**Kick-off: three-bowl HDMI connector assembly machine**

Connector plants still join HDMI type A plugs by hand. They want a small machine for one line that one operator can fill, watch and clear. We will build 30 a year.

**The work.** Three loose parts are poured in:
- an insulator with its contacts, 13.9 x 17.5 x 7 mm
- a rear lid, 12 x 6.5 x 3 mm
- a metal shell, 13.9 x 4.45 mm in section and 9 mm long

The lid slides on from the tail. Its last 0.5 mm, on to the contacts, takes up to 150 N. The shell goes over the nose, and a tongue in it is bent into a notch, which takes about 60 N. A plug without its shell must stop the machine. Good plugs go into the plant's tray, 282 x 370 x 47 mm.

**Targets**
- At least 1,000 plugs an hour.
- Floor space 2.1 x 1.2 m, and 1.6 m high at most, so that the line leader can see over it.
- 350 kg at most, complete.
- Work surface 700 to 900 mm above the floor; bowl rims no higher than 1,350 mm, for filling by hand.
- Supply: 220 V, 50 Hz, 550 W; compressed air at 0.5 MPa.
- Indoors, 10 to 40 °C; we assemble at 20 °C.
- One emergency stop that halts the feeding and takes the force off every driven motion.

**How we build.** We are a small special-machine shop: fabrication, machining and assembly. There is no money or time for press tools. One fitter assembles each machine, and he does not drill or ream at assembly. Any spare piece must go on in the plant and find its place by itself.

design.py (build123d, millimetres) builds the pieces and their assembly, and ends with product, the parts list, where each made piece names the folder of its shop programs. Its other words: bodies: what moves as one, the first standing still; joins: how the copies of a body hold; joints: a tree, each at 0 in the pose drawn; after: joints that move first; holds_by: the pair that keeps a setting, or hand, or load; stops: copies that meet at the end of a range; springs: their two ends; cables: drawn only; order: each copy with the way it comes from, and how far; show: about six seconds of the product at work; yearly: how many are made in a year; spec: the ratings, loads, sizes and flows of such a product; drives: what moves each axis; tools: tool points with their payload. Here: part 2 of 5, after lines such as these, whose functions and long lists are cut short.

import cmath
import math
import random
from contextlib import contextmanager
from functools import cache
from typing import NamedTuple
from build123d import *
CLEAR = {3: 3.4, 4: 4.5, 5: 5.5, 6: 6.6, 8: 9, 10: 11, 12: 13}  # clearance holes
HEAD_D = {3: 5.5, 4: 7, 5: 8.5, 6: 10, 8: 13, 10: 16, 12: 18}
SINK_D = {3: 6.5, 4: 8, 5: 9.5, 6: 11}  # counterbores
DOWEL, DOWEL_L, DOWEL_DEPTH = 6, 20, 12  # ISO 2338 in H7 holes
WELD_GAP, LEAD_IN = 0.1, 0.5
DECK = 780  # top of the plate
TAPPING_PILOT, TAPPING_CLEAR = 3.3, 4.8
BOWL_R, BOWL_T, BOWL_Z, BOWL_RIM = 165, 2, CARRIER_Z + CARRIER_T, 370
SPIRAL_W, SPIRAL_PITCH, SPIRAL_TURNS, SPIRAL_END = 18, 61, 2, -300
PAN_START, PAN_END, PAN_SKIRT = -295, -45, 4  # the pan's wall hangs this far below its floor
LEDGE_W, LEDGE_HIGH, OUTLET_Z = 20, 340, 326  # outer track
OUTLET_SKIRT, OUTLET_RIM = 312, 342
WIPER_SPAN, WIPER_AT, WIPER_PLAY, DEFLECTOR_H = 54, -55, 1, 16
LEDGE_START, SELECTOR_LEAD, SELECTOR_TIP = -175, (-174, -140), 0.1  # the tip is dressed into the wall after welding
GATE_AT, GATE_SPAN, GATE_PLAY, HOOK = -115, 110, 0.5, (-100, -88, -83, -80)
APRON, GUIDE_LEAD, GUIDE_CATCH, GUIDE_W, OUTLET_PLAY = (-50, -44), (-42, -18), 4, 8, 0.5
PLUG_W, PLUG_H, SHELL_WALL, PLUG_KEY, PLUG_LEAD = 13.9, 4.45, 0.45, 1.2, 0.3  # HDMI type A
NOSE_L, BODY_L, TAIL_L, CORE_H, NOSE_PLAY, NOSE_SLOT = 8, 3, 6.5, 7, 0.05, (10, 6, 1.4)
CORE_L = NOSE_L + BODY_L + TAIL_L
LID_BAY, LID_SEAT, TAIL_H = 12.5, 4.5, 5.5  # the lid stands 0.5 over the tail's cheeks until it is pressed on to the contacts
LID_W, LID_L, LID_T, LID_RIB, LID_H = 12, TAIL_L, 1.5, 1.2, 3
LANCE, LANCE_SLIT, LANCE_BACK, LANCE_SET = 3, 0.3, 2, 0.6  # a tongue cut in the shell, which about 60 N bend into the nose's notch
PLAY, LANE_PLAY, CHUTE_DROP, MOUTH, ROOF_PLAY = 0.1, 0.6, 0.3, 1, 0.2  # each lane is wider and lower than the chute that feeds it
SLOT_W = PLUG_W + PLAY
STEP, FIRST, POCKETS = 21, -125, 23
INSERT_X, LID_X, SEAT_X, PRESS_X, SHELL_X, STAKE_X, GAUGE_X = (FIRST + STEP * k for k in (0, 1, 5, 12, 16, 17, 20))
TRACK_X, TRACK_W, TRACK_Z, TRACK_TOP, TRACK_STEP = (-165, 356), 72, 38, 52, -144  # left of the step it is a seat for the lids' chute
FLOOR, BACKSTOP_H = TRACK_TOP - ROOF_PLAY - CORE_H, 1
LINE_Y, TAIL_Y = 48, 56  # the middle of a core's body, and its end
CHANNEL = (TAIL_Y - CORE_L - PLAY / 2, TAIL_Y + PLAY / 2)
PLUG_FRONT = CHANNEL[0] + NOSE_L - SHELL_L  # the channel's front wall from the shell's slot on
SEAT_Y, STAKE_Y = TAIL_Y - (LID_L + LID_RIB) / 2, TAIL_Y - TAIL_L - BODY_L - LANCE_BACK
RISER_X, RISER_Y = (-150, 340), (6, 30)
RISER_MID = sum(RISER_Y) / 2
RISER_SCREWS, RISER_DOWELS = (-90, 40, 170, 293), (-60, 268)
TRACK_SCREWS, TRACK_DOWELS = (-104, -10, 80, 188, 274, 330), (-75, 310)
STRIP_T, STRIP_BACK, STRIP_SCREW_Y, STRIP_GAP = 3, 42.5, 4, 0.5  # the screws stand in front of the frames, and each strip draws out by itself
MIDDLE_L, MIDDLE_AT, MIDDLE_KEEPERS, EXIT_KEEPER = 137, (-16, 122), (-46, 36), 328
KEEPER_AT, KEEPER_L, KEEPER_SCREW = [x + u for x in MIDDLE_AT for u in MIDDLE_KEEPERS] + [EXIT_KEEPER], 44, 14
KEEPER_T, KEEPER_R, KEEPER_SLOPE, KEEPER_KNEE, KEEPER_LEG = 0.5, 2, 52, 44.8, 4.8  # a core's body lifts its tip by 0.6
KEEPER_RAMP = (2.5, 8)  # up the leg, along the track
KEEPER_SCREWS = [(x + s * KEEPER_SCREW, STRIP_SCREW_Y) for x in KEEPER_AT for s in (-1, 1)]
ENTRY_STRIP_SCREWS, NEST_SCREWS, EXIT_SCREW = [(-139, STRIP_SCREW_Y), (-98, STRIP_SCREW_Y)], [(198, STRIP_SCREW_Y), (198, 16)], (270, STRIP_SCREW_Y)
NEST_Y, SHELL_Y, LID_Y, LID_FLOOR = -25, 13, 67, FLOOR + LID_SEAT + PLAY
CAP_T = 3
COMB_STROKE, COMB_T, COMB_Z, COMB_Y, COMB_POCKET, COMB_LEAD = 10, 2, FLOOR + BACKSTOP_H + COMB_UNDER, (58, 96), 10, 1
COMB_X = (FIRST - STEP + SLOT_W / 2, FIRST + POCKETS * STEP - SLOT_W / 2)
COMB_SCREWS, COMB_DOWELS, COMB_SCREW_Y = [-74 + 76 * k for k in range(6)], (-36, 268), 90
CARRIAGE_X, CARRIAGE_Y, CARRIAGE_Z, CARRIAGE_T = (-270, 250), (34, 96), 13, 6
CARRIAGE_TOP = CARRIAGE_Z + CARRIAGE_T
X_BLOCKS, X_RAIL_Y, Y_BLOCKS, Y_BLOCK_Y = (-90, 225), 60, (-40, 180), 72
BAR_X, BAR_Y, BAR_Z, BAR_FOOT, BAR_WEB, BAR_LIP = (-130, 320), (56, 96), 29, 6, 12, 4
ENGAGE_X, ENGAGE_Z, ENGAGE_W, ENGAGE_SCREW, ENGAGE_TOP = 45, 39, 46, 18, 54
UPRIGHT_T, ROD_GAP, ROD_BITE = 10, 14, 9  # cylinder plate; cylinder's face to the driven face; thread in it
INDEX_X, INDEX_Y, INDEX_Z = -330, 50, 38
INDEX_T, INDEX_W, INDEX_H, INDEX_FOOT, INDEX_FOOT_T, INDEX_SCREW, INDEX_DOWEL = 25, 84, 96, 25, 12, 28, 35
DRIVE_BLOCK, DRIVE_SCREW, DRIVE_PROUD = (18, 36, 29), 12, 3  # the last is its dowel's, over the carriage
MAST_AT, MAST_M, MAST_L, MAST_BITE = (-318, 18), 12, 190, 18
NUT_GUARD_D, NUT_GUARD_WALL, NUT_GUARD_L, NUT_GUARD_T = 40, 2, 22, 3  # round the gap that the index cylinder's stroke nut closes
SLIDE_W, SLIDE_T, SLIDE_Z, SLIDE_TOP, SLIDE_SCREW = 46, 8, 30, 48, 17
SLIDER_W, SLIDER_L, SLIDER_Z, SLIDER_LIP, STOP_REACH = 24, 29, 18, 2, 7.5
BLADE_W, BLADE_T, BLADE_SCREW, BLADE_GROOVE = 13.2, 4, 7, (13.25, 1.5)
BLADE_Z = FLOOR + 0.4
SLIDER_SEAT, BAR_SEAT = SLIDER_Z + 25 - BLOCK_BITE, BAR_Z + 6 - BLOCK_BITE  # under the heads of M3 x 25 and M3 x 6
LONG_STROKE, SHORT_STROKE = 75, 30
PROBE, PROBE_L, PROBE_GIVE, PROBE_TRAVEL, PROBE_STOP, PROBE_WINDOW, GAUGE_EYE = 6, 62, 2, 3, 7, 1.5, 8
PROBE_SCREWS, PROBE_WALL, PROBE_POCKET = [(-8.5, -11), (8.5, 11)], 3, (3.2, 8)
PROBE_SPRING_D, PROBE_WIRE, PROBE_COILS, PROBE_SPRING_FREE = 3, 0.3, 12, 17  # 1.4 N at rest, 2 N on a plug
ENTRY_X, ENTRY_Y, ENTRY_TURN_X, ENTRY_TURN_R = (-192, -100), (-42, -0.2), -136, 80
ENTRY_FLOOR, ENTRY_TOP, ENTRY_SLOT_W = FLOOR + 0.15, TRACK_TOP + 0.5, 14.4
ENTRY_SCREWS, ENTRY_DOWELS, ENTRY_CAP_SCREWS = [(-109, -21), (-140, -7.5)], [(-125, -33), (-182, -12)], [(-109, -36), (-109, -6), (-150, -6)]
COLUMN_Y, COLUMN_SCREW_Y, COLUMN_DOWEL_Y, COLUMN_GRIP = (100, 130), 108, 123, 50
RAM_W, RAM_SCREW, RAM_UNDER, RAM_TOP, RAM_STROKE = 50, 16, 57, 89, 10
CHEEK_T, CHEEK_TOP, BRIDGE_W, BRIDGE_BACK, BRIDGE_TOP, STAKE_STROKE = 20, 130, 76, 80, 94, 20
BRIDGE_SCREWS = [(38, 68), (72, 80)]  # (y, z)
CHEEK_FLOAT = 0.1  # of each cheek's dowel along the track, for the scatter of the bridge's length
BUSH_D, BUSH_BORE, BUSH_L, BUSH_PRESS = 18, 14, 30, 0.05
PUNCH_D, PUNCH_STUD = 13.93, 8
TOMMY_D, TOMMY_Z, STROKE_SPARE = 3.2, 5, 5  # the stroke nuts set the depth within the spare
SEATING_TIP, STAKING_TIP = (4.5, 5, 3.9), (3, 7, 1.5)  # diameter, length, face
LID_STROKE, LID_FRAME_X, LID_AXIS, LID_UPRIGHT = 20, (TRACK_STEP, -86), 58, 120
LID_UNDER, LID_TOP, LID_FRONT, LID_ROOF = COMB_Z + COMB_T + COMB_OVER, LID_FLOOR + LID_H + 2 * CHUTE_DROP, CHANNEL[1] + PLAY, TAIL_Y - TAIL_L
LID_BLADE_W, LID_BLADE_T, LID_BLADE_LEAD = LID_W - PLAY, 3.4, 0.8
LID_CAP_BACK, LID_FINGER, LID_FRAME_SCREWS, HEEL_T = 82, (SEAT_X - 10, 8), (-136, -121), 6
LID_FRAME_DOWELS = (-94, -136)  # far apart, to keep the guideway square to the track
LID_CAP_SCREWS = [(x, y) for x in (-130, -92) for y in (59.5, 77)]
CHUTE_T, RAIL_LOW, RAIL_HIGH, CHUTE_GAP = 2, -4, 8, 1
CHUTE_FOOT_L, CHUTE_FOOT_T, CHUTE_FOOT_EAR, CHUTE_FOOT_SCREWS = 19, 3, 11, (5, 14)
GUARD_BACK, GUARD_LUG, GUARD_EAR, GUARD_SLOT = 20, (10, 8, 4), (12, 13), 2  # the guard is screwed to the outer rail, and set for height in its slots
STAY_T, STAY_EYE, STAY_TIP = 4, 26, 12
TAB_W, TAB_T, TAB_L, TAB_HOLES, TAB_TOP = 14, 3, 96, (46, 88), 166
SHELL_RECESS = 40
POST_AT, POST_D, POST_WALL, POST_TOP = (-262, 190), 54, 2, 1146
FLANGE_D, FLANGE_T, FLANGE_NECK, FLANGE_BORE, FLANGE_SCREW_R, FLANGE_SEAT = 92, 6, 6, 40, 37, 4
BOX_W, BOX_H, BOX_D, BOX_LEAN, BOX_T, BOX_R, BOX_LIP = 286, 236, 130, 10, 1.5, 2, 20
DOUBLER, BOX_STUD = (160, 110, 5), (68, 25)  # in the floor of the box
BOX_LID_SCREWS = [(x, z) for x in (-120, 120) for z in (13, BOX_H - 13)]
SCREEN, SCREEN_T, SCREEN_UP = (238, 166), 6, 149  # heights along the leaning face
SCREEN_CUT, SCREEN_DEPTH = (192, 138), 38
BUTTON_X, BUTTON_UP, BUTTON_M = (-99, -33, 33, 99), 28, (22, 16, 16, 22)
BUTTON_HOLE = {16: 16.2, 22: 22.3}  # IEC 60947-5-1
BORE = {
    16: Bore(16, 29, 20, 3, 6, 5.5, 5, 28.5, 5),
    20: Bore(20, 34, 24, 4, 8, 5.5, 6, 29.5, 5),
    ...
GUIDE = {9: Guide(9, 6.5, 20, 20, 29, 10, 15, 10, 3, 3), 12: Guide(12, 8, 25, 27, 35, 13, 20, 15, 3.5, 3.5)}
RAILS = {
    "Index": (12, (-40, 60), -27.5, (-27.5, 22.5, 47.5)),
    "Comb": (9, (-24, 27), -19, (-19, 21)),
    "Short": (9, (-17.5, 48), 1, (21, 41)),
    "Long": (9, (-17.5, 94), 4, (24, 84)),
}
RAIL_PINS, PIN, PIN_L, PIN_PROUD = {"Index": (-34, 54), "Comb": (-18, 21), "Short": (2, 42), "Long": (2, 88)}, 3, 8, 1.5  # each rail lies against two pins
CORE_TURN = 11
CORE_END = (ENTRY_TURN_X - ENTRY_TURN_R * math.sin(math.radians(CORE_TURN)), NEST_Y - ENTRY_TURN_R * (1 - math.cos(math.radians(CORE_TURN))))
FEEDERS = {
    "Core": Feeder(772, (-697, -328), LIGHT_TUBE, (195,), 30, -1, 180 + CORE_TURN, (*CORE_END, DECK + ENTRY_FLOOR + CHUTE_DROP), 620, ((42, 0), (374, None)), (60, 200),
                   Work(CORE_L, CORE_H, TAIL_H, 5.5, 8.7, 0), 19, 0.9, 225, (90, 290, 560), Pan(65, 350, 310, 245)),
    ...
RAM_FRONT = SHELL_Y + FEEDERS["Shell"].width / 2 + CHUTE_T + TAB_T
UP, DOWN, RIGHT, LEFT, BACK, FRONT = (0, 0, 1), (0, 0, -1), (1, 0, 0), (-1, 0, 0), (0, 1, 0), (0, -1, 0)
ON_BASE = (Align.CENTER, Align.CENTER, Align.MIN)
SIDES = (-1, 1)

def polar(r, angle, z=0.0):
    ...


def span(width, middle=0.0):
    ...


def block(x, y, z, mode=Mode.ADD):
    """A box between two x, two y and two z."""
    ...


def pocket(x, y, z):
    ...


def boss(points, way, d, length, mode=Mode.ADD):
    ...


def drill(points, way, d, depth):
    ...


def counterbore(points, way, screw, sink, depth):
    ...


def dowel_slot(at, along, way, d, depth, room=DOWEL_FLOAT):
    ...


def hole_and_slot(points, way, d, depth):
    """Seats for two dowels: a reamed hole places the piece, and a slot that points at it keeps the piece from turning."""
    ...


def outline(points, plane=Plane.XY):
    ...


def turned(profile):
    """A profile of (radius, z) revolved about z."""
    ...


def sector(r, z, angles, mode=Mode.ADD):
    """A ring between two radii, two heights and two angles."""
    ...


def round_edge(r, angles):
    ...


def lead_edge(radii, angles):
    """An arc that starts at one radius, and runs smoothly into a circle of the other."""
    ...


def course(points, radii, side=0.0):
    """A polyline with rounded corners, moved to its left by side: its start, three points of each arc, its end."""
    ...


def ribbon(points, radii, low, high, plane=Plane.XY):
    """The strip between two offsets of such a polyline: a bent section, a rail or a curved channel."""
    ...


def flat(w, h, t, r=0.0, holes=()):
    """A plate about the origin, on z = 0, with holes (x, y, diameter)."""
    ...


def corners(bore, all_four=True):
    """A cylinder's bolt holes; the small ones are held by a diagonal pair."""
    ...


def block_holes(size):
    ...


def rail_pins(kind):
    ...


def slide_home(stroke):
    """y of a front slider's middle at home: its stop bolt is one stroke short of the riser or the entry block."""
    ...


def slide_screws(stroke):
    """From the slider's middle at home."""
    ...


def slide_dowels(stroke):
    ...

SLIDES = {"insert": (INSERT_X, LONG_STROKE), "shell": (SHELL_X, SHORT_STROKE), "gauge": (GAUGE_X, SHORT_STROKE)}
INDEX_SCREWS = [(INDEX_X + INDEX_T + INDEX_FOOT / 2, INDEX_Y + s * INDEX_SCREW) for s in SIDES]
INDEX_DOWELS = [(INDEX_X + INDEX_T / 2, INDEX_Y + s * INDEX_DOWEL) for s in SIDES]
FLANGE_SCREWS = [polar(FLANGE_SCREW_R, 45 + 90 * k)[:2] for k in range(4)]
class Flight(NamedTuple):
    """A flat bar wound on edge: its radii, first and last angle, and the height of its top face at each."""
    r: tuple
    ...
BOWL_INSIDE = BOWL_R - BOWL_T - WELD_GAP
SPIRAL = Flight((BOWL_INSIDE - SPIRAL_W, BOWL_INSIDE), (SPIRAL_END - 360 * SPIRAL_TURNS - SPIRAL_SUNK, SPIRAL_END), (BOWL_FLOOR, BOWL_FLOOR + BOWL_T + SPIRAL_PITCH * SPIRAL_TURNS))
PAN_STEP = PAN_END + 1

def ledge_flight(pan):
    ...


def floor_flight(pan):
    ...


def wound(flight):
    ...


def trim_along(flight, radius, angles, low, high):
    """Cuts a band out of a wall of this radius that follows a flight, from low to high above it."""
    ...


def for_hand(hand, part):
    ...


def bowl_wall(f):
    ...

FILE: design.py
@cache
def make_lid_bowl_wall():
    return bowl_wall(FEEDERS["Lid"])


@cache
def make_shell_bowl_wall():
    return bowl_wall(FEEDERS["Shell"])


def outer_track(f):
    return for_hand(f.hand, wound(ledge_flight(f.pan)))


@cache
def make_core_outer_track():
    return outer_track(FEEDERS["Core"])


@cache
def make_lid_outer_track():
    return outer_track(FEEDERS["Lid"])


@cache
def make_shell_outer_track():
    return outer_track(FEEDERS["Shell"])


def pan_floor(f):
    return for_hand(f.hand, wound(floor_flight(f.pan)))


@cache
def make_core_pan_floor():
    return pan_floor(FEEDERS["Core"])


@cache
def make_lid_pan_floor():
    return pan_floor(FEEDERS["Lid"])


@cache
def make_shell_pan_floor():
    return pan_floor(FEEDERS["Shell"])


def pan_wall(f):
    r = (f.pan.r, f.pan.r + BOWL_T)
    with BuildPart() as p:
        sector(r, (f.pan.low - 2 * PAN_SKIRT, f.pan.rim + 2), (PAN_START, 0))
        sector(span(12, r[0]), (0, OUTLET_SKIRT), (PAN_STEP, 1), Mode.SUBTRACT)
        trim_along(Flight(r, (PAN_START, 0), (f.pan.rim, OUTLET_RIM)), r[0], (PAN_START - 2, 2), 0, 35)
        trim_along(floor_flight(f.pan), r[0], (PAN_START - 2, PAN_END + 3), -100, -PAN_SKIRT)
    return for_hand(f.hand, p.part)


@cache
def make_core_pan_wall():
    return pan_wall(FEEDERS["Core"])


@cache
def make_lid_pan_wall():
    return pan_wall(FEEDERS["Lid"])


@cache
def make_shell_pan_wall():
    return pan_wall(FEEDERS["Shell"])


def pan_end(f):
    with BuildPart() as p:
        flat(f.pan.w, OUTLET_SKIRT - f.pan.low + PAN_SKIRT, BOWL_T)
    return p.part


@cache
def make_core_pan_end():
    return pan_end(FEEDERS["Core"])


@cache
def make_lid_pan_end():
    return pan_end(FEEDERS["Lid"])


@cache
def make_shell_pan_end():
    return pan_end(FEEDERS["Shell"])


def crossover(pan):
    """The floor on which the parts leave the spiral for the outer track; its wide end lies along x."""
    with BuildPart() as p:
        inner, tip = BOWL_R + WELD_GAP, 12 - pan.lead_angle
        with BuildSketch():
            with BuildLine():
                Polyline(polar(inner, tip), polar((BOWL_R - WELD_GAP) / math.cos(math.radians(12)), tip), (pan.r - 2 * WELD_GAP, 0), (inner, 0))
                ThreePointArc((inner, 0), polar(inner, tip / 2), polar(inner, tip))
            make_face()
        extrude(amount=BOWL_T, dir=UP)
    return p.part


@cache
def make_crossover():
    return crossover(FEEDERS["Lid"].pan)


@cache
def make_wide_crossover():
    return crossover(FEEDERS["Core"].pan)


def lead_wall(pan):
    with BuildPart() as p:
        flat(pan.lead_l, pan.rim - pan.high + PAN_SKIRT, BOWL_T)
    return p.part


@cache
def make_lead_wall():
    return lead_wall(FEEDERS["Lid"].pan)


@cache
def make_wide_lead_wall():
    return lead_wall(FEEDERS["Core"].pan)


def deflector(pan):
    """It runs beside the lead wall and steers the parts off the spiral; x along it, y up from the crossover."""
    back = SPIRAL.r[0] - BOWL_T
    step, length = round(math.sqrt(BOWL_INSIDE**2 - back**2) + 1), round(math.sqrt((pan.r - LEDGE_W - 1.5)**2 - SPIRAL.r[0]**2))
    over = [(u, round(SPIRAL.height(PAN_START - pan.lead_angle + math.degrees(math.atan(u / back))) - LEDGE_HIGH + 0.2, 2)) for u in (0, step)]
    with BuildPart() as p:
        extrude(outline([*over, (step, 0), (length, 0), (length, DEFLECTOR_H), (0, DEFLECTOR_H)]), amount=BOWL_T, dir=UP)
    return p.part


@cache
def make_deflector():
    return deflector(FEEDERS["Lid"].pan)


@cache
def make_wide_deflector():
    return deflector(FEEDERS["Core"].pan)


def crescent(radius, width, chord):
    """A blade on a wall of that radius, whose slanting edges push the parts away from it."""
    half = math.degrees(math.asin(chord / 2 / radius))
    with BuildPart() as p:
        with BuildSketch():
            with BuildLine():
                ThreePointArc(polar(radius, -half), (radius, 0), polar(radius, half))
                Polyline(polar(radius, half), polar(radius - 0.6, half), (radius - width, 4), (radius - width, -4), polar(radius - 0.6, -half), polar(radius, -half))
            make_face()
        extrude(amount=BOWL_T, dir=UP)
    return p.part


@cache
def make_wiper():
    """One part passes under it; what lies on top is swept off."""
    return crescent(BOWL_INSIDE, SPIRAL_W, WIPER_SPAN)


def guide_radii(f):
    """The outlet guide's back, the start of its lead, and its face along the lane."""
    return [f.selector_r - f.part.across - beyond for beyond in (GUIDE_W, GUIDE_CATCH, OUTLET_PLAY)]


def ledge(f):
    """The level end of the outer track, with the hook on its inner edge and the apron before the outlet."""
    outer, edge, apron = f.pan.r - WELD_GAP, f.ledge_r, guide_radii(f)[0]
    with BuildPart() as p:
        with BuildSketch():
            with BuildLine():
                round_edge(outer, (LEDGE_START, 0))
                Line(polar(outer, LEDGE_START), polar(edge, LEDGE_START))
                if f.part.hook:
                    round_edge(edge, (LEDGE_START, HOOK[0]))
                    Polyline(*[polar(edge - f.part.hook * out, a) for out, a in zip((0, 1, 1, 0), HOOK)])
                round_edge(edge, (HOOK[3] if f.part.hook else LEDGE_START, APRON[0]))
                Line(polar(edge, APRON[0]), polar(apron, APRON[1]))
                round_edge(apron, (APRON[1], 0))
                Line((apron, 0), (outer, 0))
            make_face()
        extrude(amount=BOWL_T, dir=UP)
    return p.part


@cache
def make_core_ledge():
    return ledge(FEEDERS["Core"])


@cache
def make_lid_ledge():
    return ledge(FEEDERS["Lid"])


@cache
def make_shell_ledge():
    return ledge(FEEDERS["Shell"])


def gate(f):
    """It lies on the selector and reaches over the row, so that only a part's low end passes under it."""
    return crescent(f.pan.r - WELD_GAP, LEDGE_W - f.part.ledge + f.part.reach, GATE_SPAN)


@cache
def make_core_gate():
    return gate(FEEDERS["Core"])


@cache
def make_lid_gate():
    return gate(FEEDERS["Lid"])


@cache
def make_shell_gate():
    return gate(FEEDERS["Shell"])


def selector(f):
    """A false wall on the ledge, which the row follows to the outlet."""
    outer, (start, full) = f.pan.r - WELD_GAP, SELECTOR_LEAD
    with BuildPart() as p:
        with BuildSketch():
            with BuildLine():
                round_edge(outer, (start, 0))
                Line(polar(outer, start), polar(outer - SELECTOR_TIP, start))
                lead_edge((outer - SELECTOR_TIP, f.selector_r), SELECTOR_LEAD)
                round_edge(f.selector_r, (full, 0))
                Line((f.selector_r, 0), (outer, 0))
            make_face()
        extrude(amount=f.part.gate, dir=UP)
    return p.part


@cache
def make_core_selector():
    return selector(FEEDERS["Core"])


@cache
def make_lid_selector():
    return selector(FEEDERS["Lid"])


@cache
def make_shell_selector():
    return selector(FEEDERS["Shell"])


def outlet_guide(f):
    """It lies on the apron; its lead starts well inside the row, and closes to a lane narrower than the chute."""
    (back, mouth, lane), (start, full) = guide_radii(f), GUIDE_LEAD
    with BuildPart() as p:
        with BuildSketch():
            with BuildLine():
                lead_edge((mouth, lane), GUIDE_LEAD)
                round_edge(lane, (full, 0))
                Line((lane, 0), (back, 0))
                round_edge(back, (start, 0))
                Line(polar(back, start), polar(mouth, start))
            make_face()
        extrude(amount=BOWL_T, dir=UP)
    return p.part


@cache
def make_core_outlet_guide():
    return outlet_guide(FEEDERS["Core"])


@cache
def make_lid_outlet_guide():
    return outlet_guide(FEEDERS["Lid"])


@cache
def make_shell_outlet_guide():
    return outlet_guide(FEEDERS["Shell"])


# ================================================================ chutes, TIG welded; x runs upstream from the lower end, y is up
def chute_line(name):
    f = FEEDERS[name]
    rise = f.top + OUTLET_Z - CHUTE_DROP - f.end[2]
    return [(0, 0), *[(u, rise if z is None else z) for u, z in f.corners], (f.run, rise)]


def chute_height(name, along):
    line = chute_line(name)
    return next(a[1] + (b[1] - a[1]) * (along - a[0]) / (b[0] - a[0]) for a, b in zip(line, line[1:]) if along <= b[0])


def on_chute(name, along, up):
    """A place over the floor of a straight run: x along the floor, y square to it."""
    height = chute_height(name, along)
    return Pos(along, height) * Rot(0, 0, math.degrees(math.atan(chute_height(name, along + 1) - height))) * Pos(0, up)


def sensor_spot(name):
    f = FEEDERS[name]
    return tuple(on_chute(name, f.sensor, f.part.height / 2).position)[:2]


def guard_lugs(name):
    f = FEEDERS[name]
    return [on_chute(name, along, f.height + CHUTE_T + GUARD_LUG[1] / 2) for along in f.lugs]


def guard_line(name):
    """It starts behind the mouth, where a part already lies on the chute's floor."""
    *line, (run, rise) = chute_line(name)
    return [*line, (run - GUARD_BACK, rise)]


def chute_rail(name, lugs=()):
    with BuildPart() as p:
        extrude(ribbon(chute_line(name), FEEDERS[name].radii, RAIL_LOW, RAIL_HIGH), amount=CHUTE_T, dir=UP)
        if lugs:
            with BuildSketch(), Locations(*lugs):
                RectangleRounded(*GUARD_EAR, 2)
            extrude(amount=CHUTE_T)
            with BuildSketch(), Locations(*lugs):
                SlotCenterToCenter(GUARD_SLOT, CLEAR[3], rotation=90)
            extrude(amount=CHUTE_T, mode=Mode.SUBTRACT)
        drill([sensor_spot(name)], UP, 3, CHUTE_T)
    return p.part


def chute_strip(line, radii, low, width):
    with BuildPart() as p:
        extrude(ribbon(line, radii, low, low + CHUTE_T), amount=width / 2, both=True)
    return p.part


def chute_floor(name):
    return chute_strip(chute_line(name), FEEDERS[name].radii, -CHUTE_T, FEEDERS[name].floor)


def chute_guard(name):
    """It covers the parts' low ends, and leaves the rest of the chute open."""
    f = FEEDERS[name]
    return chute_strip(guard_line(name), f.radii, f.height, f.part.reach)


@cache
def make_core_chute_rail():
    return chute_rail("Core")


@cache
def make_lid_chute_rail():
    return chute_rail("Lid")


@cache
def make_shell_chute_rail():
    return chute_rail("Shell")


@cache
def make_core_guard_rail():
    return chute_rail("Core", guard_lugs("Core"))


@cache
def make_lid_guard_rail():
    return chute_rail("Lid", guard_lugs("Lid"))


@cache
def make_shell_guard_rail():
    return chute_rail("Shell", guard_lugs("Shell"))


@cache
def make_core_chute_floor():
    return chute_floor("Core")


@cache
def make_lid_chute_floor():
    return chute_floor("Lid")


@cache
def make_shell_chute_floor():
    return chute_floor("Shell")


@cache
def make_core_chute_guard():
    return chute_guard("Core")


@cache
def make_lid_chute_guard():
    return chute_guard("Lid")


@cache
def make_shell_chute_guard():
    return chute_guard("Shell")


@cache
def make_guard_lug():
    with BuildPart() as p:
        flat(*GUARD_LUG, holes=[(0, 0, 3)])
    return p.part


def chute_plan(name):
    """At the chute's lower end: x upstream, z up."""
    return Pos(FEEDERS[name].end) * Rot(0, 0, FEEDERS[name].heading)


def mast_beside(name):
    """Where the mast stands, along and across a chute."""
    spot = (chute_plan(name).inverse() * Pos(*MAST_AT)).position
    return spot.X, spot.Y


def stay(name):
    """The lug by which a chute sits between two nuts of the mast."""
    reach = abs(mast_beside(name)[1]) - FEEDERS[name].width / 2 - CHUTE_T
    with BuildPart() as p:
        with BuildSketch():
            with BuildLine():
                ThreePointArc((0, STAY_EYE / 2), (-STAY_EYE / 2, 0), (0, -STAY_EYE / 2))
                Polyline((0, -STAY_EYE / 2), (reach, -STAY_TIP / 2), (reach, STAY_TIP / 2), (0, STAY_EYE / 2))
            make_face()
            Circle(CLEAR[MAST_M] / 2, mode=Mode.SUBTRACT)
        extrude(amount=STAY_T, dir=UP)
    return p.part


@cache
def make_core_chute_stay():
    return stay("Core")


@cache
def make_lid_chute_stay():
    return stay("Lid")


FOOT_SIDE = {"Core": -1, "Lid": 1}  # of the ear, across the chute


def chute_seat(name):
    """The height of the face that a chute's foot lies on."""
    return FEEDERS[name].end[2] - DECK + RAIL_LOW - CHUTE_FOOT_T


def chute_foot_holes(name):
    return [(u, FOOT_SIDE[name] * (FEEDERS[name].width / 2 + CHUTE_T + CHUTE_FOOT_EAR / 2)) for u in CHUTE_FOOT_SCREWS]


def chute_foot_screws(name, above=0.0):
    return [(*tuple((chute_plan(name) * Pos(u + 0.2, v)).position)[:2], chute_seat(name) + above) for u, v in chute_foot_holes(name)]


def chute_foot(name):
    half, side = FEEDERS[name].width / 2 + CHUTE_T, FOOT_SIDE[name]
    with BuildPart() as p:
        block((0, CHUTE_FOOT_L), (side * (half + CHUTE_FOOT_EAR), -side * half), (0, CHUTE_FOOT_T))
        drill(chute_foot_holes(name), UP, CLEAR[3], CHUTE_FOOT_T)
    return p.part


@cache
def make_core_chute_foot():
    return chute_foot("Core")


@cache
def make_lid_chute_foot():
    return chute_foot("Lid")


@cache
def make_shell_chute_tab():
    with BuildPart() as p:
        flat(TAB_W, TAB_L, TAB_T, 2, [(0, TAB_L / 2 - down, CLEAR[4]) for down in TAB_HOLES])
    return p.part


# ================================================================ track; origin on the deck, at its front edge
@cache
def make_riser():
    with BuildPart() as p:
        block(RISER_X, RISER_Y, (0, TRACK_Z))
        counterbore([(x, RISER_MID, TRACK_Z) for x in RISER_SCREWS], DOWN, 6, 8, TRACK_Z)
        drill([(x, RISER_MID, TRACK_Z) for x in TRACK_SCREWS], DOWN, 5, 15)
        drill([(x, RISER_MID, TRACK_Z) for x in TRACK_DOWELS], DOWN, DOWEL, DOWEL_DEPTH)
        hole_and_slot([(x, RISER_MID, 0) for x in RISER_DOWELS], UP, DOWEL, DOWEL_DEPTH)
    return p.part


def mouth(x, y, way):
    """A slot's flare where it meets a face at y; way points out of the slot."""
    flare = [(x + s * (SLOT_W / 2 + 2 * MOUTH * wide), y + way * MOUTH * (2 * wide - 1)) for s, wide in ((-1, 1), (-1, 0), (1, 0), (1, 1))]
    extrude(outline(flare, Plane.XY.offset(FLOOR)), amount=TRACK_TOP - FLOOR, dir=UP, mode=Mode.SUBTRACT)


@cache
def make_track():
    shell = FEEDERS["Shell"]
    with BuildPart() as p:
        block(TRACK_X, (0, TRACK_W), (TRACK_Z, TRACK_TOP))
        pocket(TRACK_X, CHANNEL, (FLOOR, TRACK_TOP))
        pocket((SHELL_X, TRACK_X[1]), (PLUG_FRONT, LINE_Y), (FLOOR, TRACK_TOP))
        pocket(TRACK_X, (LINE_Y, TRACK_W), (FLOOR + BACKSTOP_H, TRACK_TOP))
        pocket((TRACK_X[0], TRACK_STEP), (0, TRACK_W), (chute_seat("Lid"), TRACK_TOP))
        for x, _ in SLIDES.values():
            pocket(span(SLOT_W, x), (0, LINE_Y), (FLOOR, TRACK_TOP))
            mouth(x, 0, -1)
            mouth(x, CHANNEL[0] if x < SHELL_X else PLUG_FRONT, 1)
        pocket((SHELL_X, shell.end[0]), span(shell.width + LANE_PLAY, SHELL_Y), (FLOOR, TRACK_TOP))
        with BuildSketch(Plane.XY.offset(FLOOR + CHUTE_DROP + RAIL_LOW)):  # the shell chute's rails sit in this
            with Locations((shell.end[0] - 1.5 + SHELL_RECESS / 2, SHELL_Y)):
                RectangleRounded(SHELL_RECESS, shell.width + 2 * (CHUTE_T + PLAY), 2)
        extrude(amount=TRACK_TOP, mode=Mode.SUBTRACT)
        counterbore([(x, RISER_MID, TRACK_TOP) for x in TRACK_SCREWS], DOWN, 5, 6, TRACK_TOP)
        hole_and_slot([(x, RISER_MID, TRACK_TOP) for x in TRACK_DOWELS], DOWN, DOWEL, TRACK_TOP)
        drill([(x, y, TRACK_TOP) for x, y in [*ENTRY_STRIP_SCREWS, *NEST_SCREWS, EXIT_SCREW, *KEEPER_SCREWS]], DOWN, 3, 9)
        drill(chute_foot_screws("Lid"), DOWN, 3, TRACK_TOP)
    return p.part


NEST_END = FEEDERS["Shell"].end[0] - CHUTE_GAP


@cache
def make_entry_strip():
    """It holds a core down while the lid slides on."""
    with BuildPart() as p:
        block((TRACK_STEP, MIDDLE_AT[0] - MIDDLE_L / 2 - STRIP_GAP), (0, LID_ROOF - STRIP_GAP), (0, STRIP_T))
        pocket(span(SLOT_W + 2 * MOUTH, INSERT_X), (0, STRIP_SCREW_Y), (0, STRIP_T))
        drill(ENTRY_STRIP_SCREWS, UP, CLEAR[3], STRIP_T)
    return p.part


@cache
def make_middle_strip():
    with BuildPart() as p:
        block(span(MIDDLE_L), (0, STRIP_BACK), (0, STRIP_T))
        drill([(u + s * KEEPER_SCREW, STRIP_SCREW_Y) for u in MIDDLE_KEEPERS for s in SIDES], UP, CLEAR[3], STRIP_T)
    return p.part


@cache
def make_nest_cover():
    """It roofs the shell's nest and slot, and holds the core down while the shell goes on."""
    with BuildPart() as p:
        block((MIDDLE_AT[1] + MIDDLE_L / 2 + STRIP_GAP, NEST_END), (0, TAIL_Y), (0, STRIP_T))
        drill(NEST_SCREWS, UP, CLEAR[3], STRIP_T)
        drill([(SHELL_X, SHELL_Y)], UP, 3, STRIP_T)
    return p.part


@cache
def make_exit_strip():
    with BuildPart() as p:
        block((NEST_END + STRIP_GAP, TRACK_X[1] - 4), (0, STRIP_BACK), (0, STRIP_T))
        pocket((NEST_END, NEST_END + SHELL_RECESS + 2), (0, RAM_FRONT - 2), (0, STRIP_T))
        drill([EXIT_SCREW, *KEEPER_SCREWS[-2:]], UP, CLEAR[3], STRIP_T)
        drill([(GAUGE_X, GAUGE_EYE)], UP, 3, STRIP_T)
    return p.part


KEEPER_SECTION = [(0, 0), (KEEPER_KNEE, 0), tuple(Vector(KEEPER_KNEE, 0) + Vector(polar(KEEPER_LEG, -KEEPER_SLOPE)))[:2]]


@cache
def make_keeper():
    """A leaf that rides on the parts and holds them while the comb returns; origin on the middle of its front edge."""
    with BuildPart() as p:
        extrude(ribbon(KEEPER_SECTION, [KEEPER_R], 0, KEEPER_T, Plane.YZ), amount=KEEPER_L / 2, both=True)
        tip, (rise, run) = Plane((0, *KEEPER_SECTION[-1]), x_dir=RIGHT, z_dir=(0, *polar(1, 90 - KEEPER_SLOPE)[:2])), KEEPER_RAMP
        for s in SIDES:
            ramp = [(s * KEEPER_L / 2, 0), (s * (KEEPER_L / 2 - run), 0), (s * KEEPER_L / 2, -rise)]
            extrude(outline(ramp, tip), amount=1, both=True, mode=Mode.SUBTRACT)
        drill([(s * KEEPER_SCREW, STRIP_SCREW_Y) for s in SIDES], UP, CLEAR[3], KEEPER_T)
    return p.part


def entry_step(z, height):
    """Takes away all that lies upstream of the core chute's lower end."""
    with Locations(Pos(*CORE_END, z) * Rot(0, 0, FEEDERS["Core"].heading)):
        Box(80, 120, height, align=(Align.MIN, Align.CENTER, Align.MIN), mode=Mode.SUBTRACT)


@cache
def make_entry_block():
    with BuildPart() as p:
        block(ENTRY_X, ENTRY_Y, (0, ENTRY_TOP))
        pocket(span(ENTRY_SLOT_W, INSERT_X), ENTRY_Y, (ENTRY_FLOOR, ENTRY_TOP))
        corner = ENTRY_TURN_X - ENTRY_TURN_R * math.tan(math.radians(CORE_TURN / 2))
        far = polar(30, 180 + CORE_TURN)
        lane = ribbon([(INSERT_X, NEST_Y), (corner, NEST_Y), (corner + far[0], NEST_Y + far[1])], [ENTRY_TURN_R], *span(FEEDERS["Core"].width + LANE_PLAY), Plane.XY.offset(ENTRY_FLOOR))
        extrude(lane, amount=10, dir=UP, mode=Mode.SUBTRACT)
        entry_step(chute_seat("Core"), 20)
        counterbore([(x, y, ENTRY_TOP) for x, y in ENTRY_SCREWS], DOWN, 6, 12, ENTRY_TOP)
        drill([(x, y, ENTRY_TOP) for x, y in ENTRY_CAP_SCREWS], DOWN, 3, 9)
        drill(chute_foot_screws("Core"), DOWN, 3, 9)
        hole_and_slot(ENTRY_DOWELS, UP, DOWEL, DOWEL_DEPTH)
    return p.part


@cache
def make_entry_cap():
    with BuildPart() as p:
        block(ENTRY_X, ENTRY_Y, (0, CAP_T))
        entry_step(0, CAP_T)
        drill(ENTRY_CAP_SCREWS, UP, CLEAR[3], CAP_T)
        drill([(INSERT_X, NEST_Y)], UP, 3, CAP_T)
    return p.part


# ================================================================ comb drive, at home
ENGAGE_FACE = BAR_Y[1] + ROD_GAP
ENGAGE_SCREWS = [(ENGAGE_X + s * ENGAGE_SCREW, ENGAGE_FACE - UPRIGHT_T / 2) for s in SIDES]
DRIVE_SCREWS = [(CARRIAGE_X[0] + DRIVE_BLOCK[0] / 2, INDEX_Y + s * DRIVE_SCREW) for s in SIDES]
DRIVE_DOWEL = (CARRIAGE_X[0] + DRIVE_BLOCK[0] / 2, INDEX_Y)
CARRIAGE_STOPS = [(x, X_RAIL_Y + (GUIDE[12].block_w + PIN) / 2) for x in X_BLOCKS]  # pins that lie against the sides of its ball blocks
CARRIAGE_SCREWS = [(x + u, X_RAIL_Y + v) for x in X_BLOCKS for u, v in block_holes(12)]
BAR_SCREWS = [(x + v, Y_BLOCK_Y + u) for x in Y_BLOCKS for u, v in block_holes(9)]
CARRIAGE_PINS = [(x + v, Y_BLOCK_Y - u) for x in Y_BLOCKS for u, v in rail_pins("Comb")]


@cache
def make_carriage():
    with BuildPart() as p:
        block(CARRIAGE_X, CARRIAGE_Y, (0, CARRIAGE_T))
        block(span(ENGAGE_W + 4, ENGAGE_X), (CARRIAGE_Y[1], ENGAGE_FACE + 2), (0, CARRIAGE_T))
        block((CARRIAGE_X[0], CARRIAGE_X[0] + DRIVE_BLOCK[0] + 4), (CARRIAGE_Y[0] - 8, CARRIAGE_Y[0]), (0, CARRIAGE_T))
        fillet(p.edges().filter_by(Axis.Z), 3)
        drill(CARRIAGE_SCREWS, UP, CLEAR[3], CARRIAGE_T)
        drill([(x, Y_BLOCK_Y - u) for x in Y_BLOCKS for u in RAILS["Comb"][3]], UP, 3, CARRIAGE_T)
        drill([*CARRIAGE_PINS, *CARRIAGE_STOPS, DRIVE_DOWEL], UP, PIN, CARRIAGE_T)
        drill(ENGAGE_SCREWS, UP, 4, CARRIAGE_T)
        drill(DRIVE_SCREWS, UP, 5, CARRIAGE_T)
    return p.part


@cache
def make_drive_block():
    with BuildPart() as p:
        length, width, height = DRIVE_BLOCK
        block(span(length), span(width), (0, height))
        drill([(0, s * DRIVE_SCREW) for s in SIDES], UP, CLEAR[5], height)
        drill([(0, 0, 0)], UP, PIN, DRIVE_PROUD + 1)
        drill([(-length / 2, 0, INDEX_Z - CARRIAGE_TOP)], RIGHT, BORE[50].thread, length)
    return p.part


@cache
def make_engage_bracket():
    with BuildPart() as p:
        axis = ENGAGE_Z - CARRIAGE_TOP
        block(span(ENGAGE_W), span(UPRIGHT_T), (0, ENGAGE_TOP - CARRIAGE_TOP))
        counterbore([(s * ENGAGE_SCREW, 0, ENGAGE_TOP - CARRIAGE_TOP) for s in SIDES], DOWN, 4, 5, ENGAGE_TOP)
        drill([(0, UPRIGHT_T / 2, axis)], FRONT, 11, UPRIGHT_T)
        drill([(u, UPRIGHT_T / 2, axis + v) for u, v in corners(16)], FRONT, 3, UPRIGHT_T)
    return p.part


@cache
def make_comb_bar():
    with BuildPart() as p:
        web = BAR_Y[1] - BAR_WEB
        foot = BAR_Z + BAR_FOOT
        section = [(BAR_Y[0], BAR_Z), (BAR_Y[1], BAR_Z), (BAR_Y[1], COMB_Z), (web, COMB_Z), (web, foot), (BAR_Y[0], foot)]
        extrude(outline(section, Plane.YZ.offset(BAR_X[0])), amount=BAR_X[1] - BAR_X[0], dir=RIGHT)
        side = Y_BLOCKS[0] + GUIDE[9].block_w / 2  # its lip lies against this side of a ball block
        block((side, side + BAR_LIP), (BAR_Y[0], web), (BAR_Z - SLIDER_LIP, BAR_Z))
        counterbore([(x, y, foot) for x, y in BAR_SCREWS], DOWN, 3, foot - BAR_SEAT, BAR_FOOT)
        drill([(x, COMB_SCREW_Y, COMB_Z) for x in COMB_SCREWS], DOWN, 3, 10)
        drill([(x, COMB_SCREW_Y, COMB_Z) for x in COMB_DOWELS], DOWN, 3, 9)
        drill([(ENGAGE_X, BAR_Y[1], ENGAGE_Z)], FRONT, BORE[16].thread, BAR_WEB)
    return p.part

@cache
def make_comb():
    with BuildPart() as p:
        with BuildSketch():
            with Locations((sum(COMB_X) / 2, sum(COMB_Y) / 2)):
                Rectangle(COMB_X[1] - COMB_X[0], COMB_Y[1] - COMB_Y[0])
            with Locations(*[(FIRST + k * STEP, COMB_Y[0]) for k in range(POCKETS)]):
                RectangleRounded(SLOT_W, 2 * COMB_POCKET, 2.2, mode=Mode.SUBTRACT)
                mouth = SLOT_W / 2 + COMB_LEAD
                Polygon((-mouth, 0), (mouth, 0), (SLOT_W / 2, 2 * COMB_LEAD), (-SLOT_W / 2, 2 * COMB_LEAD), align=None, mode=Mode.SUBTRACT)
        extrude(amount=COMB_T)
        drill([(x, COMB_SCREW_Y) for x in COMB_SCREWS], UP, CLEAR[3], COMB_T)
        hole_and_slot([(x, COMB_SCREW_Y) for x in COMB_DOWELS], UP, PIN, COMB_T)
    return p.part


@cache
def make_index_bracket():
    """Origin on the deck, under the middle of the cylinder's face."""
    with BuildPart() as p:
        toe = INDEX_T + INDEX_FOOT
        extrude(outline([(0, 0), (toe, 0), (toe, INDEX_FOOT_T), (INDEX_T, INDEX_FOOT_T), (INDEX_T, INDEX_H), (0, INDEX_H)], Plane.XZ), amount=INDEX_W / 2, both=True)
        drill([(0, 0, INDEX_Z)], RIGHT, 25, INDEX_T)
        drill([(0, u, INDEX_Z + v) for u, v in corners(50)], RIGHT, 6, 16)
        drill([(x - INDEX_X, y - INDEX_Y) for x, y in INDEX_SCREWS], UP, CLEAR[6], INDEX_FOOT_T)
        hole_and_slot([(x - INDEX_X, y - INDEX_Y, 0) for x, y in INDEX_DOWELS], UP, DOWEL, DOWEL_DEPTH)
        drill([(MAST_AT[0] - INDEX_X, MAST_AT[1] - INDEX_Y, INDEX_H)], DOWN, MAST_M, MAST_BITE + 6)
    return p.part


@cache
def make_nut_guard():
    with BuildPart() as p:
        boss([(0, 0, 0)], UP, NUT_GUARD_D, NUT_GUARD_L)
        drill([(0, 0, 0)], UP, NUT_GUARD_D - 2 * NUT_GUARD_WALL, NUT_GUARD_L)
    return p.part


@cache
def make_nut_guard_flange():
    """Two of the cylinder's screws hold it; it leaves the other two free."""
    with BuildPart() as p:
        holes = [(u, v, SINK_D[6] if u * v > 0 else CLEAR[6]) for u, v in corners(50)]
        flat(BORE[50].square + 2, BORE[50].square + 2, NUT_GUARD_T, 6, [(0, 0, NUT_GUARD_D - 2 * NUT_GUARD_WALL), *holes])
    return p.part


# ================================================================ front slides; origin on the deck, under the slider at home
SLIDE_FACE = -SLIDER_L / 2 - ROD_GAP


def slide_size(stroke):
    return "Long" if stroke == LONG_STROKE else "Short"


def slide_pins(stroke):
    return [(-v, u) for u, v in rail_pins(slide_size(stroke))]


def slide_base(stroke):
    rail = RAILS[slide_size(stroke)]
    with BuildPart() as p:
        nose, upright = stroke + SLIDER_L / 2 + STOP_REACH - 1, SLIDE_FACE + UPRIGHT_T
        extrude(outline([(SLIDE_FACE, 0), (nose, 0), (nose, SLIDE_T), (upright, SLIDE_T), (upright, SLIDE_TOP), (SLIDE_FACE, SLIDE_TOP)], Plane.YZ), amount=SLIDE_W / 2, both=True)
        drill(slide_screws(stroke), UP, CLEAR[5], SLIDE_T)
        hole_and_slot(slide_dowels(stroke), UP, DOWEL, SLIDE_T)
        drill(slide_pins(stroke), UP, PIN, SLIDE_T)
        drill([(0, y) for y in rail[3]], UP, 3, SLIDE_T)
        drill([(0, SLIDE_FACE, SLIDE_Z)], BACK, 13, UPRIGHT_T)
        drill([(u, SLIDE_FACE, SLIDE_Z + v) for u, v in corners(20)], BACK, 4, UPRIGHT_T)
    return p.part


@cache
def make_long_slide_base():
    return slide_base(LONG_STROKE)


@cache
def make_short_slide_base():
    return slide_base(SHORT_STROKE)


def slider_body(top):
    """Its lip lies against the side of the ball block."""
    block(span(SLIDER_W), span(SLIDER_L), (SLIDER_Z, top))
    block((GUIDE[9].block_w / 2, SLIDER_W / 2), span(SLIDER_L), (SLIDER_Z - SLIDER_LIP, SLIDER_Z))
    counterbore([(v, u, top) for u, v in block_holes(9)], DOWN, 3, top - SLIDER_SEAT, top)
    drill([(0, -SLIDER_L / 2, SLIDE_Z)], BACK, BORE[20].thread, SLIDER_L)


SLIDER_TOP, PROBE_TOP = BLADE_Z + BLADE_GROOVE[1], BLADE_Z + PROBE + PLAY
PROBE_TIP = PLUG_FRONT + PLAY / 2 + PROBE_GIVE - SHORT_STROKE - slide_home(SHORT_STROKE)
PROBE_HEEL, PROBE_BACK = PROBE_TIP - PROBE_L, PROBE_WALL - SLIDER_L / 2
PROBE_SPRING_L = PROBE_HEEL + PROBE_POCKET[1] - PROBE_BACK


@cache
def make_slider():
    with BuildPart() as p:
        slider_body(SLIDER_TOP)
        pocket(span(BLADE_GROOVE[0]), span(SLIDER_L), (BLADE_Z, SLIDER_TOP))
        drill([(0, s * BLADE_SCREW, BLADE_Z) for s in SIDES], DOWN, 3, 10)
    return p.part


@cache
def make_probe_slider():
    with BuildPart() as p:
        slider_body(PROBE_TOP)
        with BuildSketch(Plane.XY.offset(BLADE_Z)):
            with Locations((0, PROBE_BACK)):
                RectangleRounded(PROBE + PLAY, 2 * SLIDER_L, 1.5, align=(Align.CENTER, Align.MIN))
        extrude(amount=PROBE + PLAY, mode=Mode.SUBTRACT)
        drill([(x, y, PROBE_TOP) for x, y in PROBE_SCREWS], DOWN, 3, 9)
    return p.part


@cache
def make_probe():
    with BuildPart() as p:
        block(span(PROBE), (PROBE_HEEL, PROBE_TIP), (0, PROBE))
        drill([(0, PROBE_HEEL, PROBE / 2)], BACK, *PROBE_POCKET)
        drill([(0, PROBE_STOP)], UP, 3, PROBE)
        drill([(0, PROBE_TIP + GAUGE_EYE - PLUG_FRONT - PLAY / 2)], UP, PROBE_WINDOW, PROBE)
    return p.part


@cache
def make_probe_cover():
    """The head of the probe's screw runs in its slot, and stops at both ends."""
    with BuildPart() as p:
        flat(SLIDER_W, SLIDER_L, CAP_T, 1, [(x, y, CLEAR[3]) for x, y in PROBE_SCREWS])
        with BuildSketch():
            with Locations((0, PROBE_STOP - PROBE_TRAVEL / 2)):
                SlotOverall(HEAD_D[3] + PROBE_TRAVEL, HEAD_D[3] + 0.5, rotation=90)
        extrude(amount=CAP_T, mode=Mode.SUBTRACT)
    return p.part


@cache
def make_probe_spring():
    with BuildPart() as p:
        boss([(0, 0, 0)], UP, PROBE_SPRING_D, PROBE_SPRING_L)
        drill([(0, 0, 0)], UP, PROBE_SPRING_D - 2 * PROBE_WIRE, PROBE_SPRING_L)
    return p.part


def blade(stroke, wall):
    """At the end of its stroke the tip is level with the channel's front wall."""
    with BuildPart() as p:
        block(span(BLADE_W), (-SLIDER_L / 2, wall - stroke - slide_home(stroke)), (0, BLADE_T))
        chamfer(p.edges().filter_by(Axis.Z).group_by(Axis.Y)[-1], 0.5)
        drill([(0, s * BLADE_SCREW) for s in SIDES], UP, CLEAR[3], BLADE_T)
    return p.part


@cache
def make_long_blade():
    return blade(LONG_STROKE, CHANNEL[0])


@cache
def make_short_blade():
    return blade(SHORT_STROKE, PLUG_FRONT)


# ================================================================ rear units; origin on the deck, at the track's front edge
def gallows(front, under, top):
    return outline([(COLUMN_Y[0], 0), (COLUMN_Y[1], 0), (COLUMN_Y[1], top), (front, top), (front, under), (COLUMN_Y[0], under)], Plane.YZ)


def column_holes(places, top):
    counterbore([(x, COLUMN_SCREW_Y, top) for x in places], DOWN, 6, top - COLUMN_GRIP, top)


def ram_holes(bore, y, top):
    drill([(0, y, RAM_UNDER)], UP, BUSH_D, BUSH_L)
    with Locations((0, y, RAM_UNDER)):
        Cone(BUSH_D / 2 + LEAD_IN, BUSH_D / 2, LEAD_IN, align=ON_BASE, mode=Mode.SUBTRACT)
    drill([(0, y, top)], DOWN, BUSH_BORE + 1, top - RAM_UNDER)
    drill([(u, y + v, top) for u, v in corners(bore)], DOWN, 4, 13)


@cache
def make_ram_frame():
    with BuildPart() as p:
        extrude(gallows(RAM_FRONT, RAM_UNDER, RAM_TOP), amount=RAM_W / 2, both=True)
        column_holes(span(2 * RAM_SCREW), RAM_TOP)
        hole_and_slot([(s * RAM_SCREW, COLUMN_DOWEL_Y, 0) for s in SIDES], UP, DOWEL, DOWEL_DEPTH)
        ram_holes(25, SEAT_Y, RAM_TOP)
    return p.part


@cache
def make_cheek():
    """Cut down behind the cylinder, so that the driver reaches its screw."""
    with BuildPart() as p:
        extrude(gallows(RAM_FRONT, RAM_UNDER, CHEEK_TOP), amount=CHEEK_T / 2, both=True)
        pocket(span(CHEEK_T), (BRIDGE_BACK, COLUMN_Y[1]), (RAM_TOP, CHEEK_TOP))
        inside = [Vector(0, COLUMN_Y[0], RAM_UNDER), Vector(0, BRIDGE_BACK, RAM_TOP)]
        fillet(p.edges().filter_by(lambda edge: edge.center() in inside), 5.5)
        column_holes([0], RAM_TOP)
        dowel_slot((0, COLUMN_DOWEL_Y, 0), RIGHT, UP, DOWEL, DOWEL_DEPTH, CHEEK_FLOAT)
        drill([(-CHEEK_T / 2, y, z) for y, z in BRIDGE_SCREWS], RIGHT, CLEAR[6], CHEEK_T)
        drill([(0, RAM_FRONT, TAB_TOP - down) for down in TAB_HOLES], BACK, 4, 13)
    return p.part


@cache
def make_bridge():
    with BuildPart() as p:
        block(span(BRIDGE_W), (RAM_FRONT, BRIDGE_BACK), (RAM_UNDER, BRIDGE_TOP))
        ram_holes(32, STAKE_Y, BRIDGE_TOP)
        for s in SIDES:
            drill([(s * BRIDGE_W / 2, y, z) for y, z in BRIDGE_SCREWS], (-s, 0, 0), 6, 15)
    return p.part


BUSH_PROFILE = [(BUSH_BORE / 2, 0.5), (BUSH_BORE / 2 + 0.5, 0), ((BUSH_D + BUSH_PRESS) / 2, 0), ((BUSH_D + BUSH_PRESS) / 2, BUSH_L - 1), (BUSH_D / 2 - 0.4, BUSH_L), (BUSH_BORE / 2, BUSH_L)]


@cache
def make_guide_bush():
    with BuildPart() as p:
        turned(BUSH_PROFILE)
    return p.part


SEATING_PUNCH_L = RAM_TOP - BORE[25].nose - RAM_STROKE - FLOOR - TAIL_H
STAKING_PUNCH_L = BRIDGE_TOP - BORE[32].nose - STAKE_STROKE - FLOOR - PLUG_H + LANCE_SET


def punch_profile(length, tip):
    """From the stud's end to the tip; the shoulder that bears on the rod is z = 0."""
    r, tip_r, body, face_r = PUNCH_D / 2, tip[0] / 2, length - tip[1], tip[2] / 2
    return [(0, -PUNCH_STUD), (2.3, -PUNCH_STUD), (3, 0.7 - PUNCH_STUD), (3, -2), (2.3, -2), (2.3, 0), (r - 0.5, 0), (r, 0.5), (r, body - 0.5),
            (r - 0.5, body), (tip_r + 0.6, body), (tip_r, body + 0.6), (tip_r, length - tip_r + face_r), (face_r, length), (0, length)]


def punch(length, tip):
    """A tommy bar in the cross hole tightens it in the rod."""
    with BuildPart() as p:
        turned(punch_profile(length, tip))
        drill([(0, PUNCH_D, TOMMY_Z)], FRONT, TOMMY_D, 2 * PUNCH_D)
    return p.part


@cache
def make_seating_punch():
    """It presses on the lid's plate, between the core's body and the lid's rib."""
    return punch(SEATING_PUNCH_L, SEATING_TIP)


@cache
def make_staking_punch():
    """It bends the shell's lance down."""
    return punch(STAKING_PUNCH_L, STAKING_TIP)


LID_FACE, LID_CREST = LID_UPRIGHT + UPRIGHT_T, LID_AXIS + 15
LID_TIP, LID_HEEL = CHANNEL[1] + LID_STROKE, LID_FACE - ROD_GAP  # the stroke ends level with the core's tail


@cache
def make_separator_frame():
    """The comb passes under its guideway."""
    with BuildPart() as p:
        block(LID_FRAME_X, COLUMN_Y, (0, LID_TOP))
        block(LID_FRAME_X, (LID_FRONT, COLUMN_Y[0]), (LID_UNDER, LID_TOP))
        block(LID_FRAME_X, (LID_UPRIGHT, LID_FACE), (LID_TOP, LID_CREST))
        with BuildSketch(Plane.XY.offset(LID_FLOOR)):
            with Locations((LID_X, LID_UPRIGHT)):
                RectangleRounded(LID_W + PLAY, LID_UPRIGHT - LID_FRONT + 10, 3.3, align=(Align.CENTER, Align.MAX))
        extrude(amount=LID_TOP - LID_FLOOR, mode=Mode.SUBTRACT)
        pocket((LID_FRAME_X[0], LID_X), span(FEEDERS["Lid"].width + LANE_PLAY, LID_Y), (LID_FLOOR, LID_TOP))
        counterbore([(x, COLUMN_SCREW_Y, LID_TOP) for x in LID_FRAME_SCREWS], DOWN, 6, LID_TOP - COLUMN_GRIP, LID_TOP)
        hole_and_slot([(x, COLUMN_DOWEL_Y, 0) for x in LID_FRAME_DOWELS], UP, DOWEL, DOWEL_DEPTH)
        drill([(x, y, LID_TOP) for x, y in LID_CAP_SCREWS], DOWN, 3, LID_TOP - LID_UNDER)
        drill([(LID_X, LID_FACE, LID_AXIS)], FRONT, 9, UPRIGHT_T)
        drill([(LID_X - v, LID_FACE, LID_AXIS + u) for u, v in corners(16, False)], FRONT, 3, UPRIGHT_T + 2)
    return p.part


@cache
def make_separator_blade():
    """Its corners are cut off, so that it passes the next lid in the queue."""
    with BuildPart() as p:
        low, heel = LID_FLOOR + 0.05, LID_HEEL - HEEL_T
        side = [(LID_TIP, low), (LID_HEEL, low), (LID_HEEL, LID_AXIS + 6), (heel, LID_AXIS + 6), (heel, low + LID_BLADE_T), (LID_TIP, low + LID_BLADE_T)]
        extrude(outline(side, Plane.YZ), amount=LID_BLADE_W / 2, both=True)
        chamfer(p.edges().filter_by(Axis.Z).group_by(Axis.Y)[0], LID_BLADE_LEAD)
        drill([(0, LID_HEEL, LID_AXIS)], FRONT, CLEAR[BORE[16].thread], HEEL_T)
    return p.part


@cache
def make_separator_cap():
    """Its finger keeps the loose lids down as far as the first punch."""
    with BuildPart() as p:
        block(LID_FRAME_X, (LID_ROOF, LID_CAP_BACK), (0, CAP_T))
        block((LID_FRAME_X[1], LID_FINGER[0]), (LID_ROOF, LID_ROOF + LID_FINGER[1]), (0, CAP_T))
        drill(LID_CAP_SCREWS, UP, CLEAR[3], CAP_T)
        drill([(LID_X, LID_Y)], UP, 3, CAP_T)
    return p.part


# ================================================================ post and screen box
POST_L = POST_TOP - DECK - 2 * (FLANGE_T + FLANGE_NECK - FLANGE_SEAT)
FLANGE_SOCKET = POST_D / 2 + 0.15
FLANGE_PROFILE = [(FLANGE_BORE / 2, 0), (FLANGE_D / 2, 0), (FLANGE_D / 2, FLANGE_T - 0.5), (FLANGE_D / 2 - 0.5, FLANGE_T), (POST_D / 2 + 3, FLANGE_T), (POST_D / 2 + 3, FLANGE_T + FLANGE_NECK),
                  (FLANGE_SOCKET + LEAD_IN, FLANGE_T + FLANGE_NECK), (FLANGE_SOCKET, FLANGE_T + FLANGE_NECK - LEAD_IN),
                  (FLANGE_SOCKET, FLANGE_T + FLANGE_NECK - FLANGE_SEAT), (FLANGE_BORE / 2, FLANGE_T + FLANGE_NECK - FLANGE_SEAT)]


@cache
def make_post():
    with BuildPart() as p:
        boss([(0, 0, 0)], UP, POST_D, POST_L)
        drill([(0, 0, 0)], UP, POST_D - 2 * POST_WALL, POST_L)
    return p.part


@cache
def make_post_foot():
    """Turned over, it is the post's head too."""
    with BuildPart() as p:
        turned(FLANGE_PROFILE)
        drill(FLANGE_SCREWS, UP, CLEAR[5], FLANGE_T)
    return p.part


# The box's origin is the middle of its underside; its face has x across, y up the slope and z outward.
BOX_SECTION = [(BOX_D / 2, BOX_H - BOX_LIP), (BOX_D / 2, BOX_H), (BOX_H * math.tan(math.radians(BOX_LEAN)) - BOX_D / 2, BOX_H), (-BOX_D / 2, 0), (BOX_D / 2, 0), (BOX_D / 2, BOX_LIP)]
BOX_FACE = Pos(0, -BOX_D / 2, 0) * Rot(90 - BOX_LEAN, 0, 0)


@cache
def make_screen_box():
    with BuildPart() as p:
        extrude(ribbon(BOX_SECTION, [BOX_R + BOX_T] * 4, 0, BOX_T, Plane.YZ), amount=BOX_W / 2, both=True)
        with BuildSketch(Plane(BOX_FACE)):
            with Locations((0, SCREEN_UP)):
                RectangleRounded(*SCREEN_CUT, 2)
            for x, size in zip(BUTTON_X, BUTTON_M):
                with Locations((x, BUTTON_UP)):
                    Circle(BUTTON_HOLE[size] / 2)
        extrude(amount=-BOX_T, mode=Mode.SUBTRACT)
        drill([(0, 0, 0)], UP, FLANGE_BORE, BOX_T)
        drill(FLANGE_SCREWS, UP, CLEAR[5], BOX_T)
        drill([(x, BOX_D / 2, z) for x, z in BOX_LID_SCREWS], FRONT, TAPPING_PILOT, BOX_T)
    return p.part


@cache
def make_box_doubler():
    with BuildPart() as p:
        flat(*DOUBLER, 6, [(0, 0, FLANGE_BORE), *[(x, y, 5) for x, y in FLANGE_SCREWS]])
    return p.part


@cache
def make_box_side():
    with BuildPart() as p:
        edge = course(BOX_SECTION, [BOX_R + BOX_T] * 4, BOX_T + 0.1)
        with BuildSketch():
            with BuildLine():
                for k in range(1, 13, 3):
                    ThreePointArc(*edge[k:k + 3])
                    Line(edge[k + 2], edge[k + 3 if k < 10 else 1])
            make_face()
        extrude(amount=BOX_T, dir=UP)
    return p.part


@cache
def make_box_lid():
    with BuildPart() as p:
        flat(BOX_W, BOX_H - 6, BOX_T, 3, [(x, z - BOX_H / 2, TAPPING_CLEAR) for x, z in BOX_LID_SCREWS])
    return p.part


# ================================================================ the work; origin under the middle of a part's front
def plug_section(inset):
    """The keyed outline of the plug's nose, or one that lies inside it."""
    x, low, top, key = PLUG_W / 2 - inset, inset, PLUG_H - inset, PLUG_KEY - 0.6 * inset
    return outline([(key - x, low), (x - key, low), (x, low + key), (x, top), (-x, top), (-x, low + key)], Plane.XZ)


@cache
def make_plug_core():
    with BuildPart() as p:
        extrude(plug_section(SHELL_WALL + NOSE_PLAY), amount=NOSE_L, dir=BACK)
        chamfer(p.edges().group_by(Axis.Y)[0], PLUG_LEAD)
        block(span(PLUG_W), (NOSE_L, NOSE_L + BODY_L), (0, CORE_H))
        block(span(PLUG_W), (NOSE_L + BODY_L, CORE_L), (0, TAIL_H))
        chamfer(p.edges().filter_by(Axis.Z).group_by(Axis.Y)[-1], PLUG_LEAD)
        pocket(span(LID_BAY), (NOSE_L + BODY_L, CORE_L), (LID_SEAT, TAIL_H))
        pocket(span(NOSE_SLOT[0]), (0, NOSE_SLOT[1]), span(NOSE_SLOT[2], PLUG_H / 2))
        pocket(span(LANCE + 2 * LANCE_SLIT), span(LANCE + 2 * LANCE_SLIT, NOSE_L - LANCE_BACK), (PLUG_H - SHELL_WALL - LANCE_SET - NOSE_PLAY, PLUG_H))
    return p.part


@cache
def make_plug_lid():
    with BuildPart() as p:
        block(span(LID_W), (0, LID_L), (0, LID_T))
        chamfer(p.edges().filter_by(Axis.Z).group_by(Axis.Y)[0], PLUG_LEAD)
        block(span(LID_W), (LID_L - LID_RIB, LID_L), (LID_T, LID_H))
    return p.part
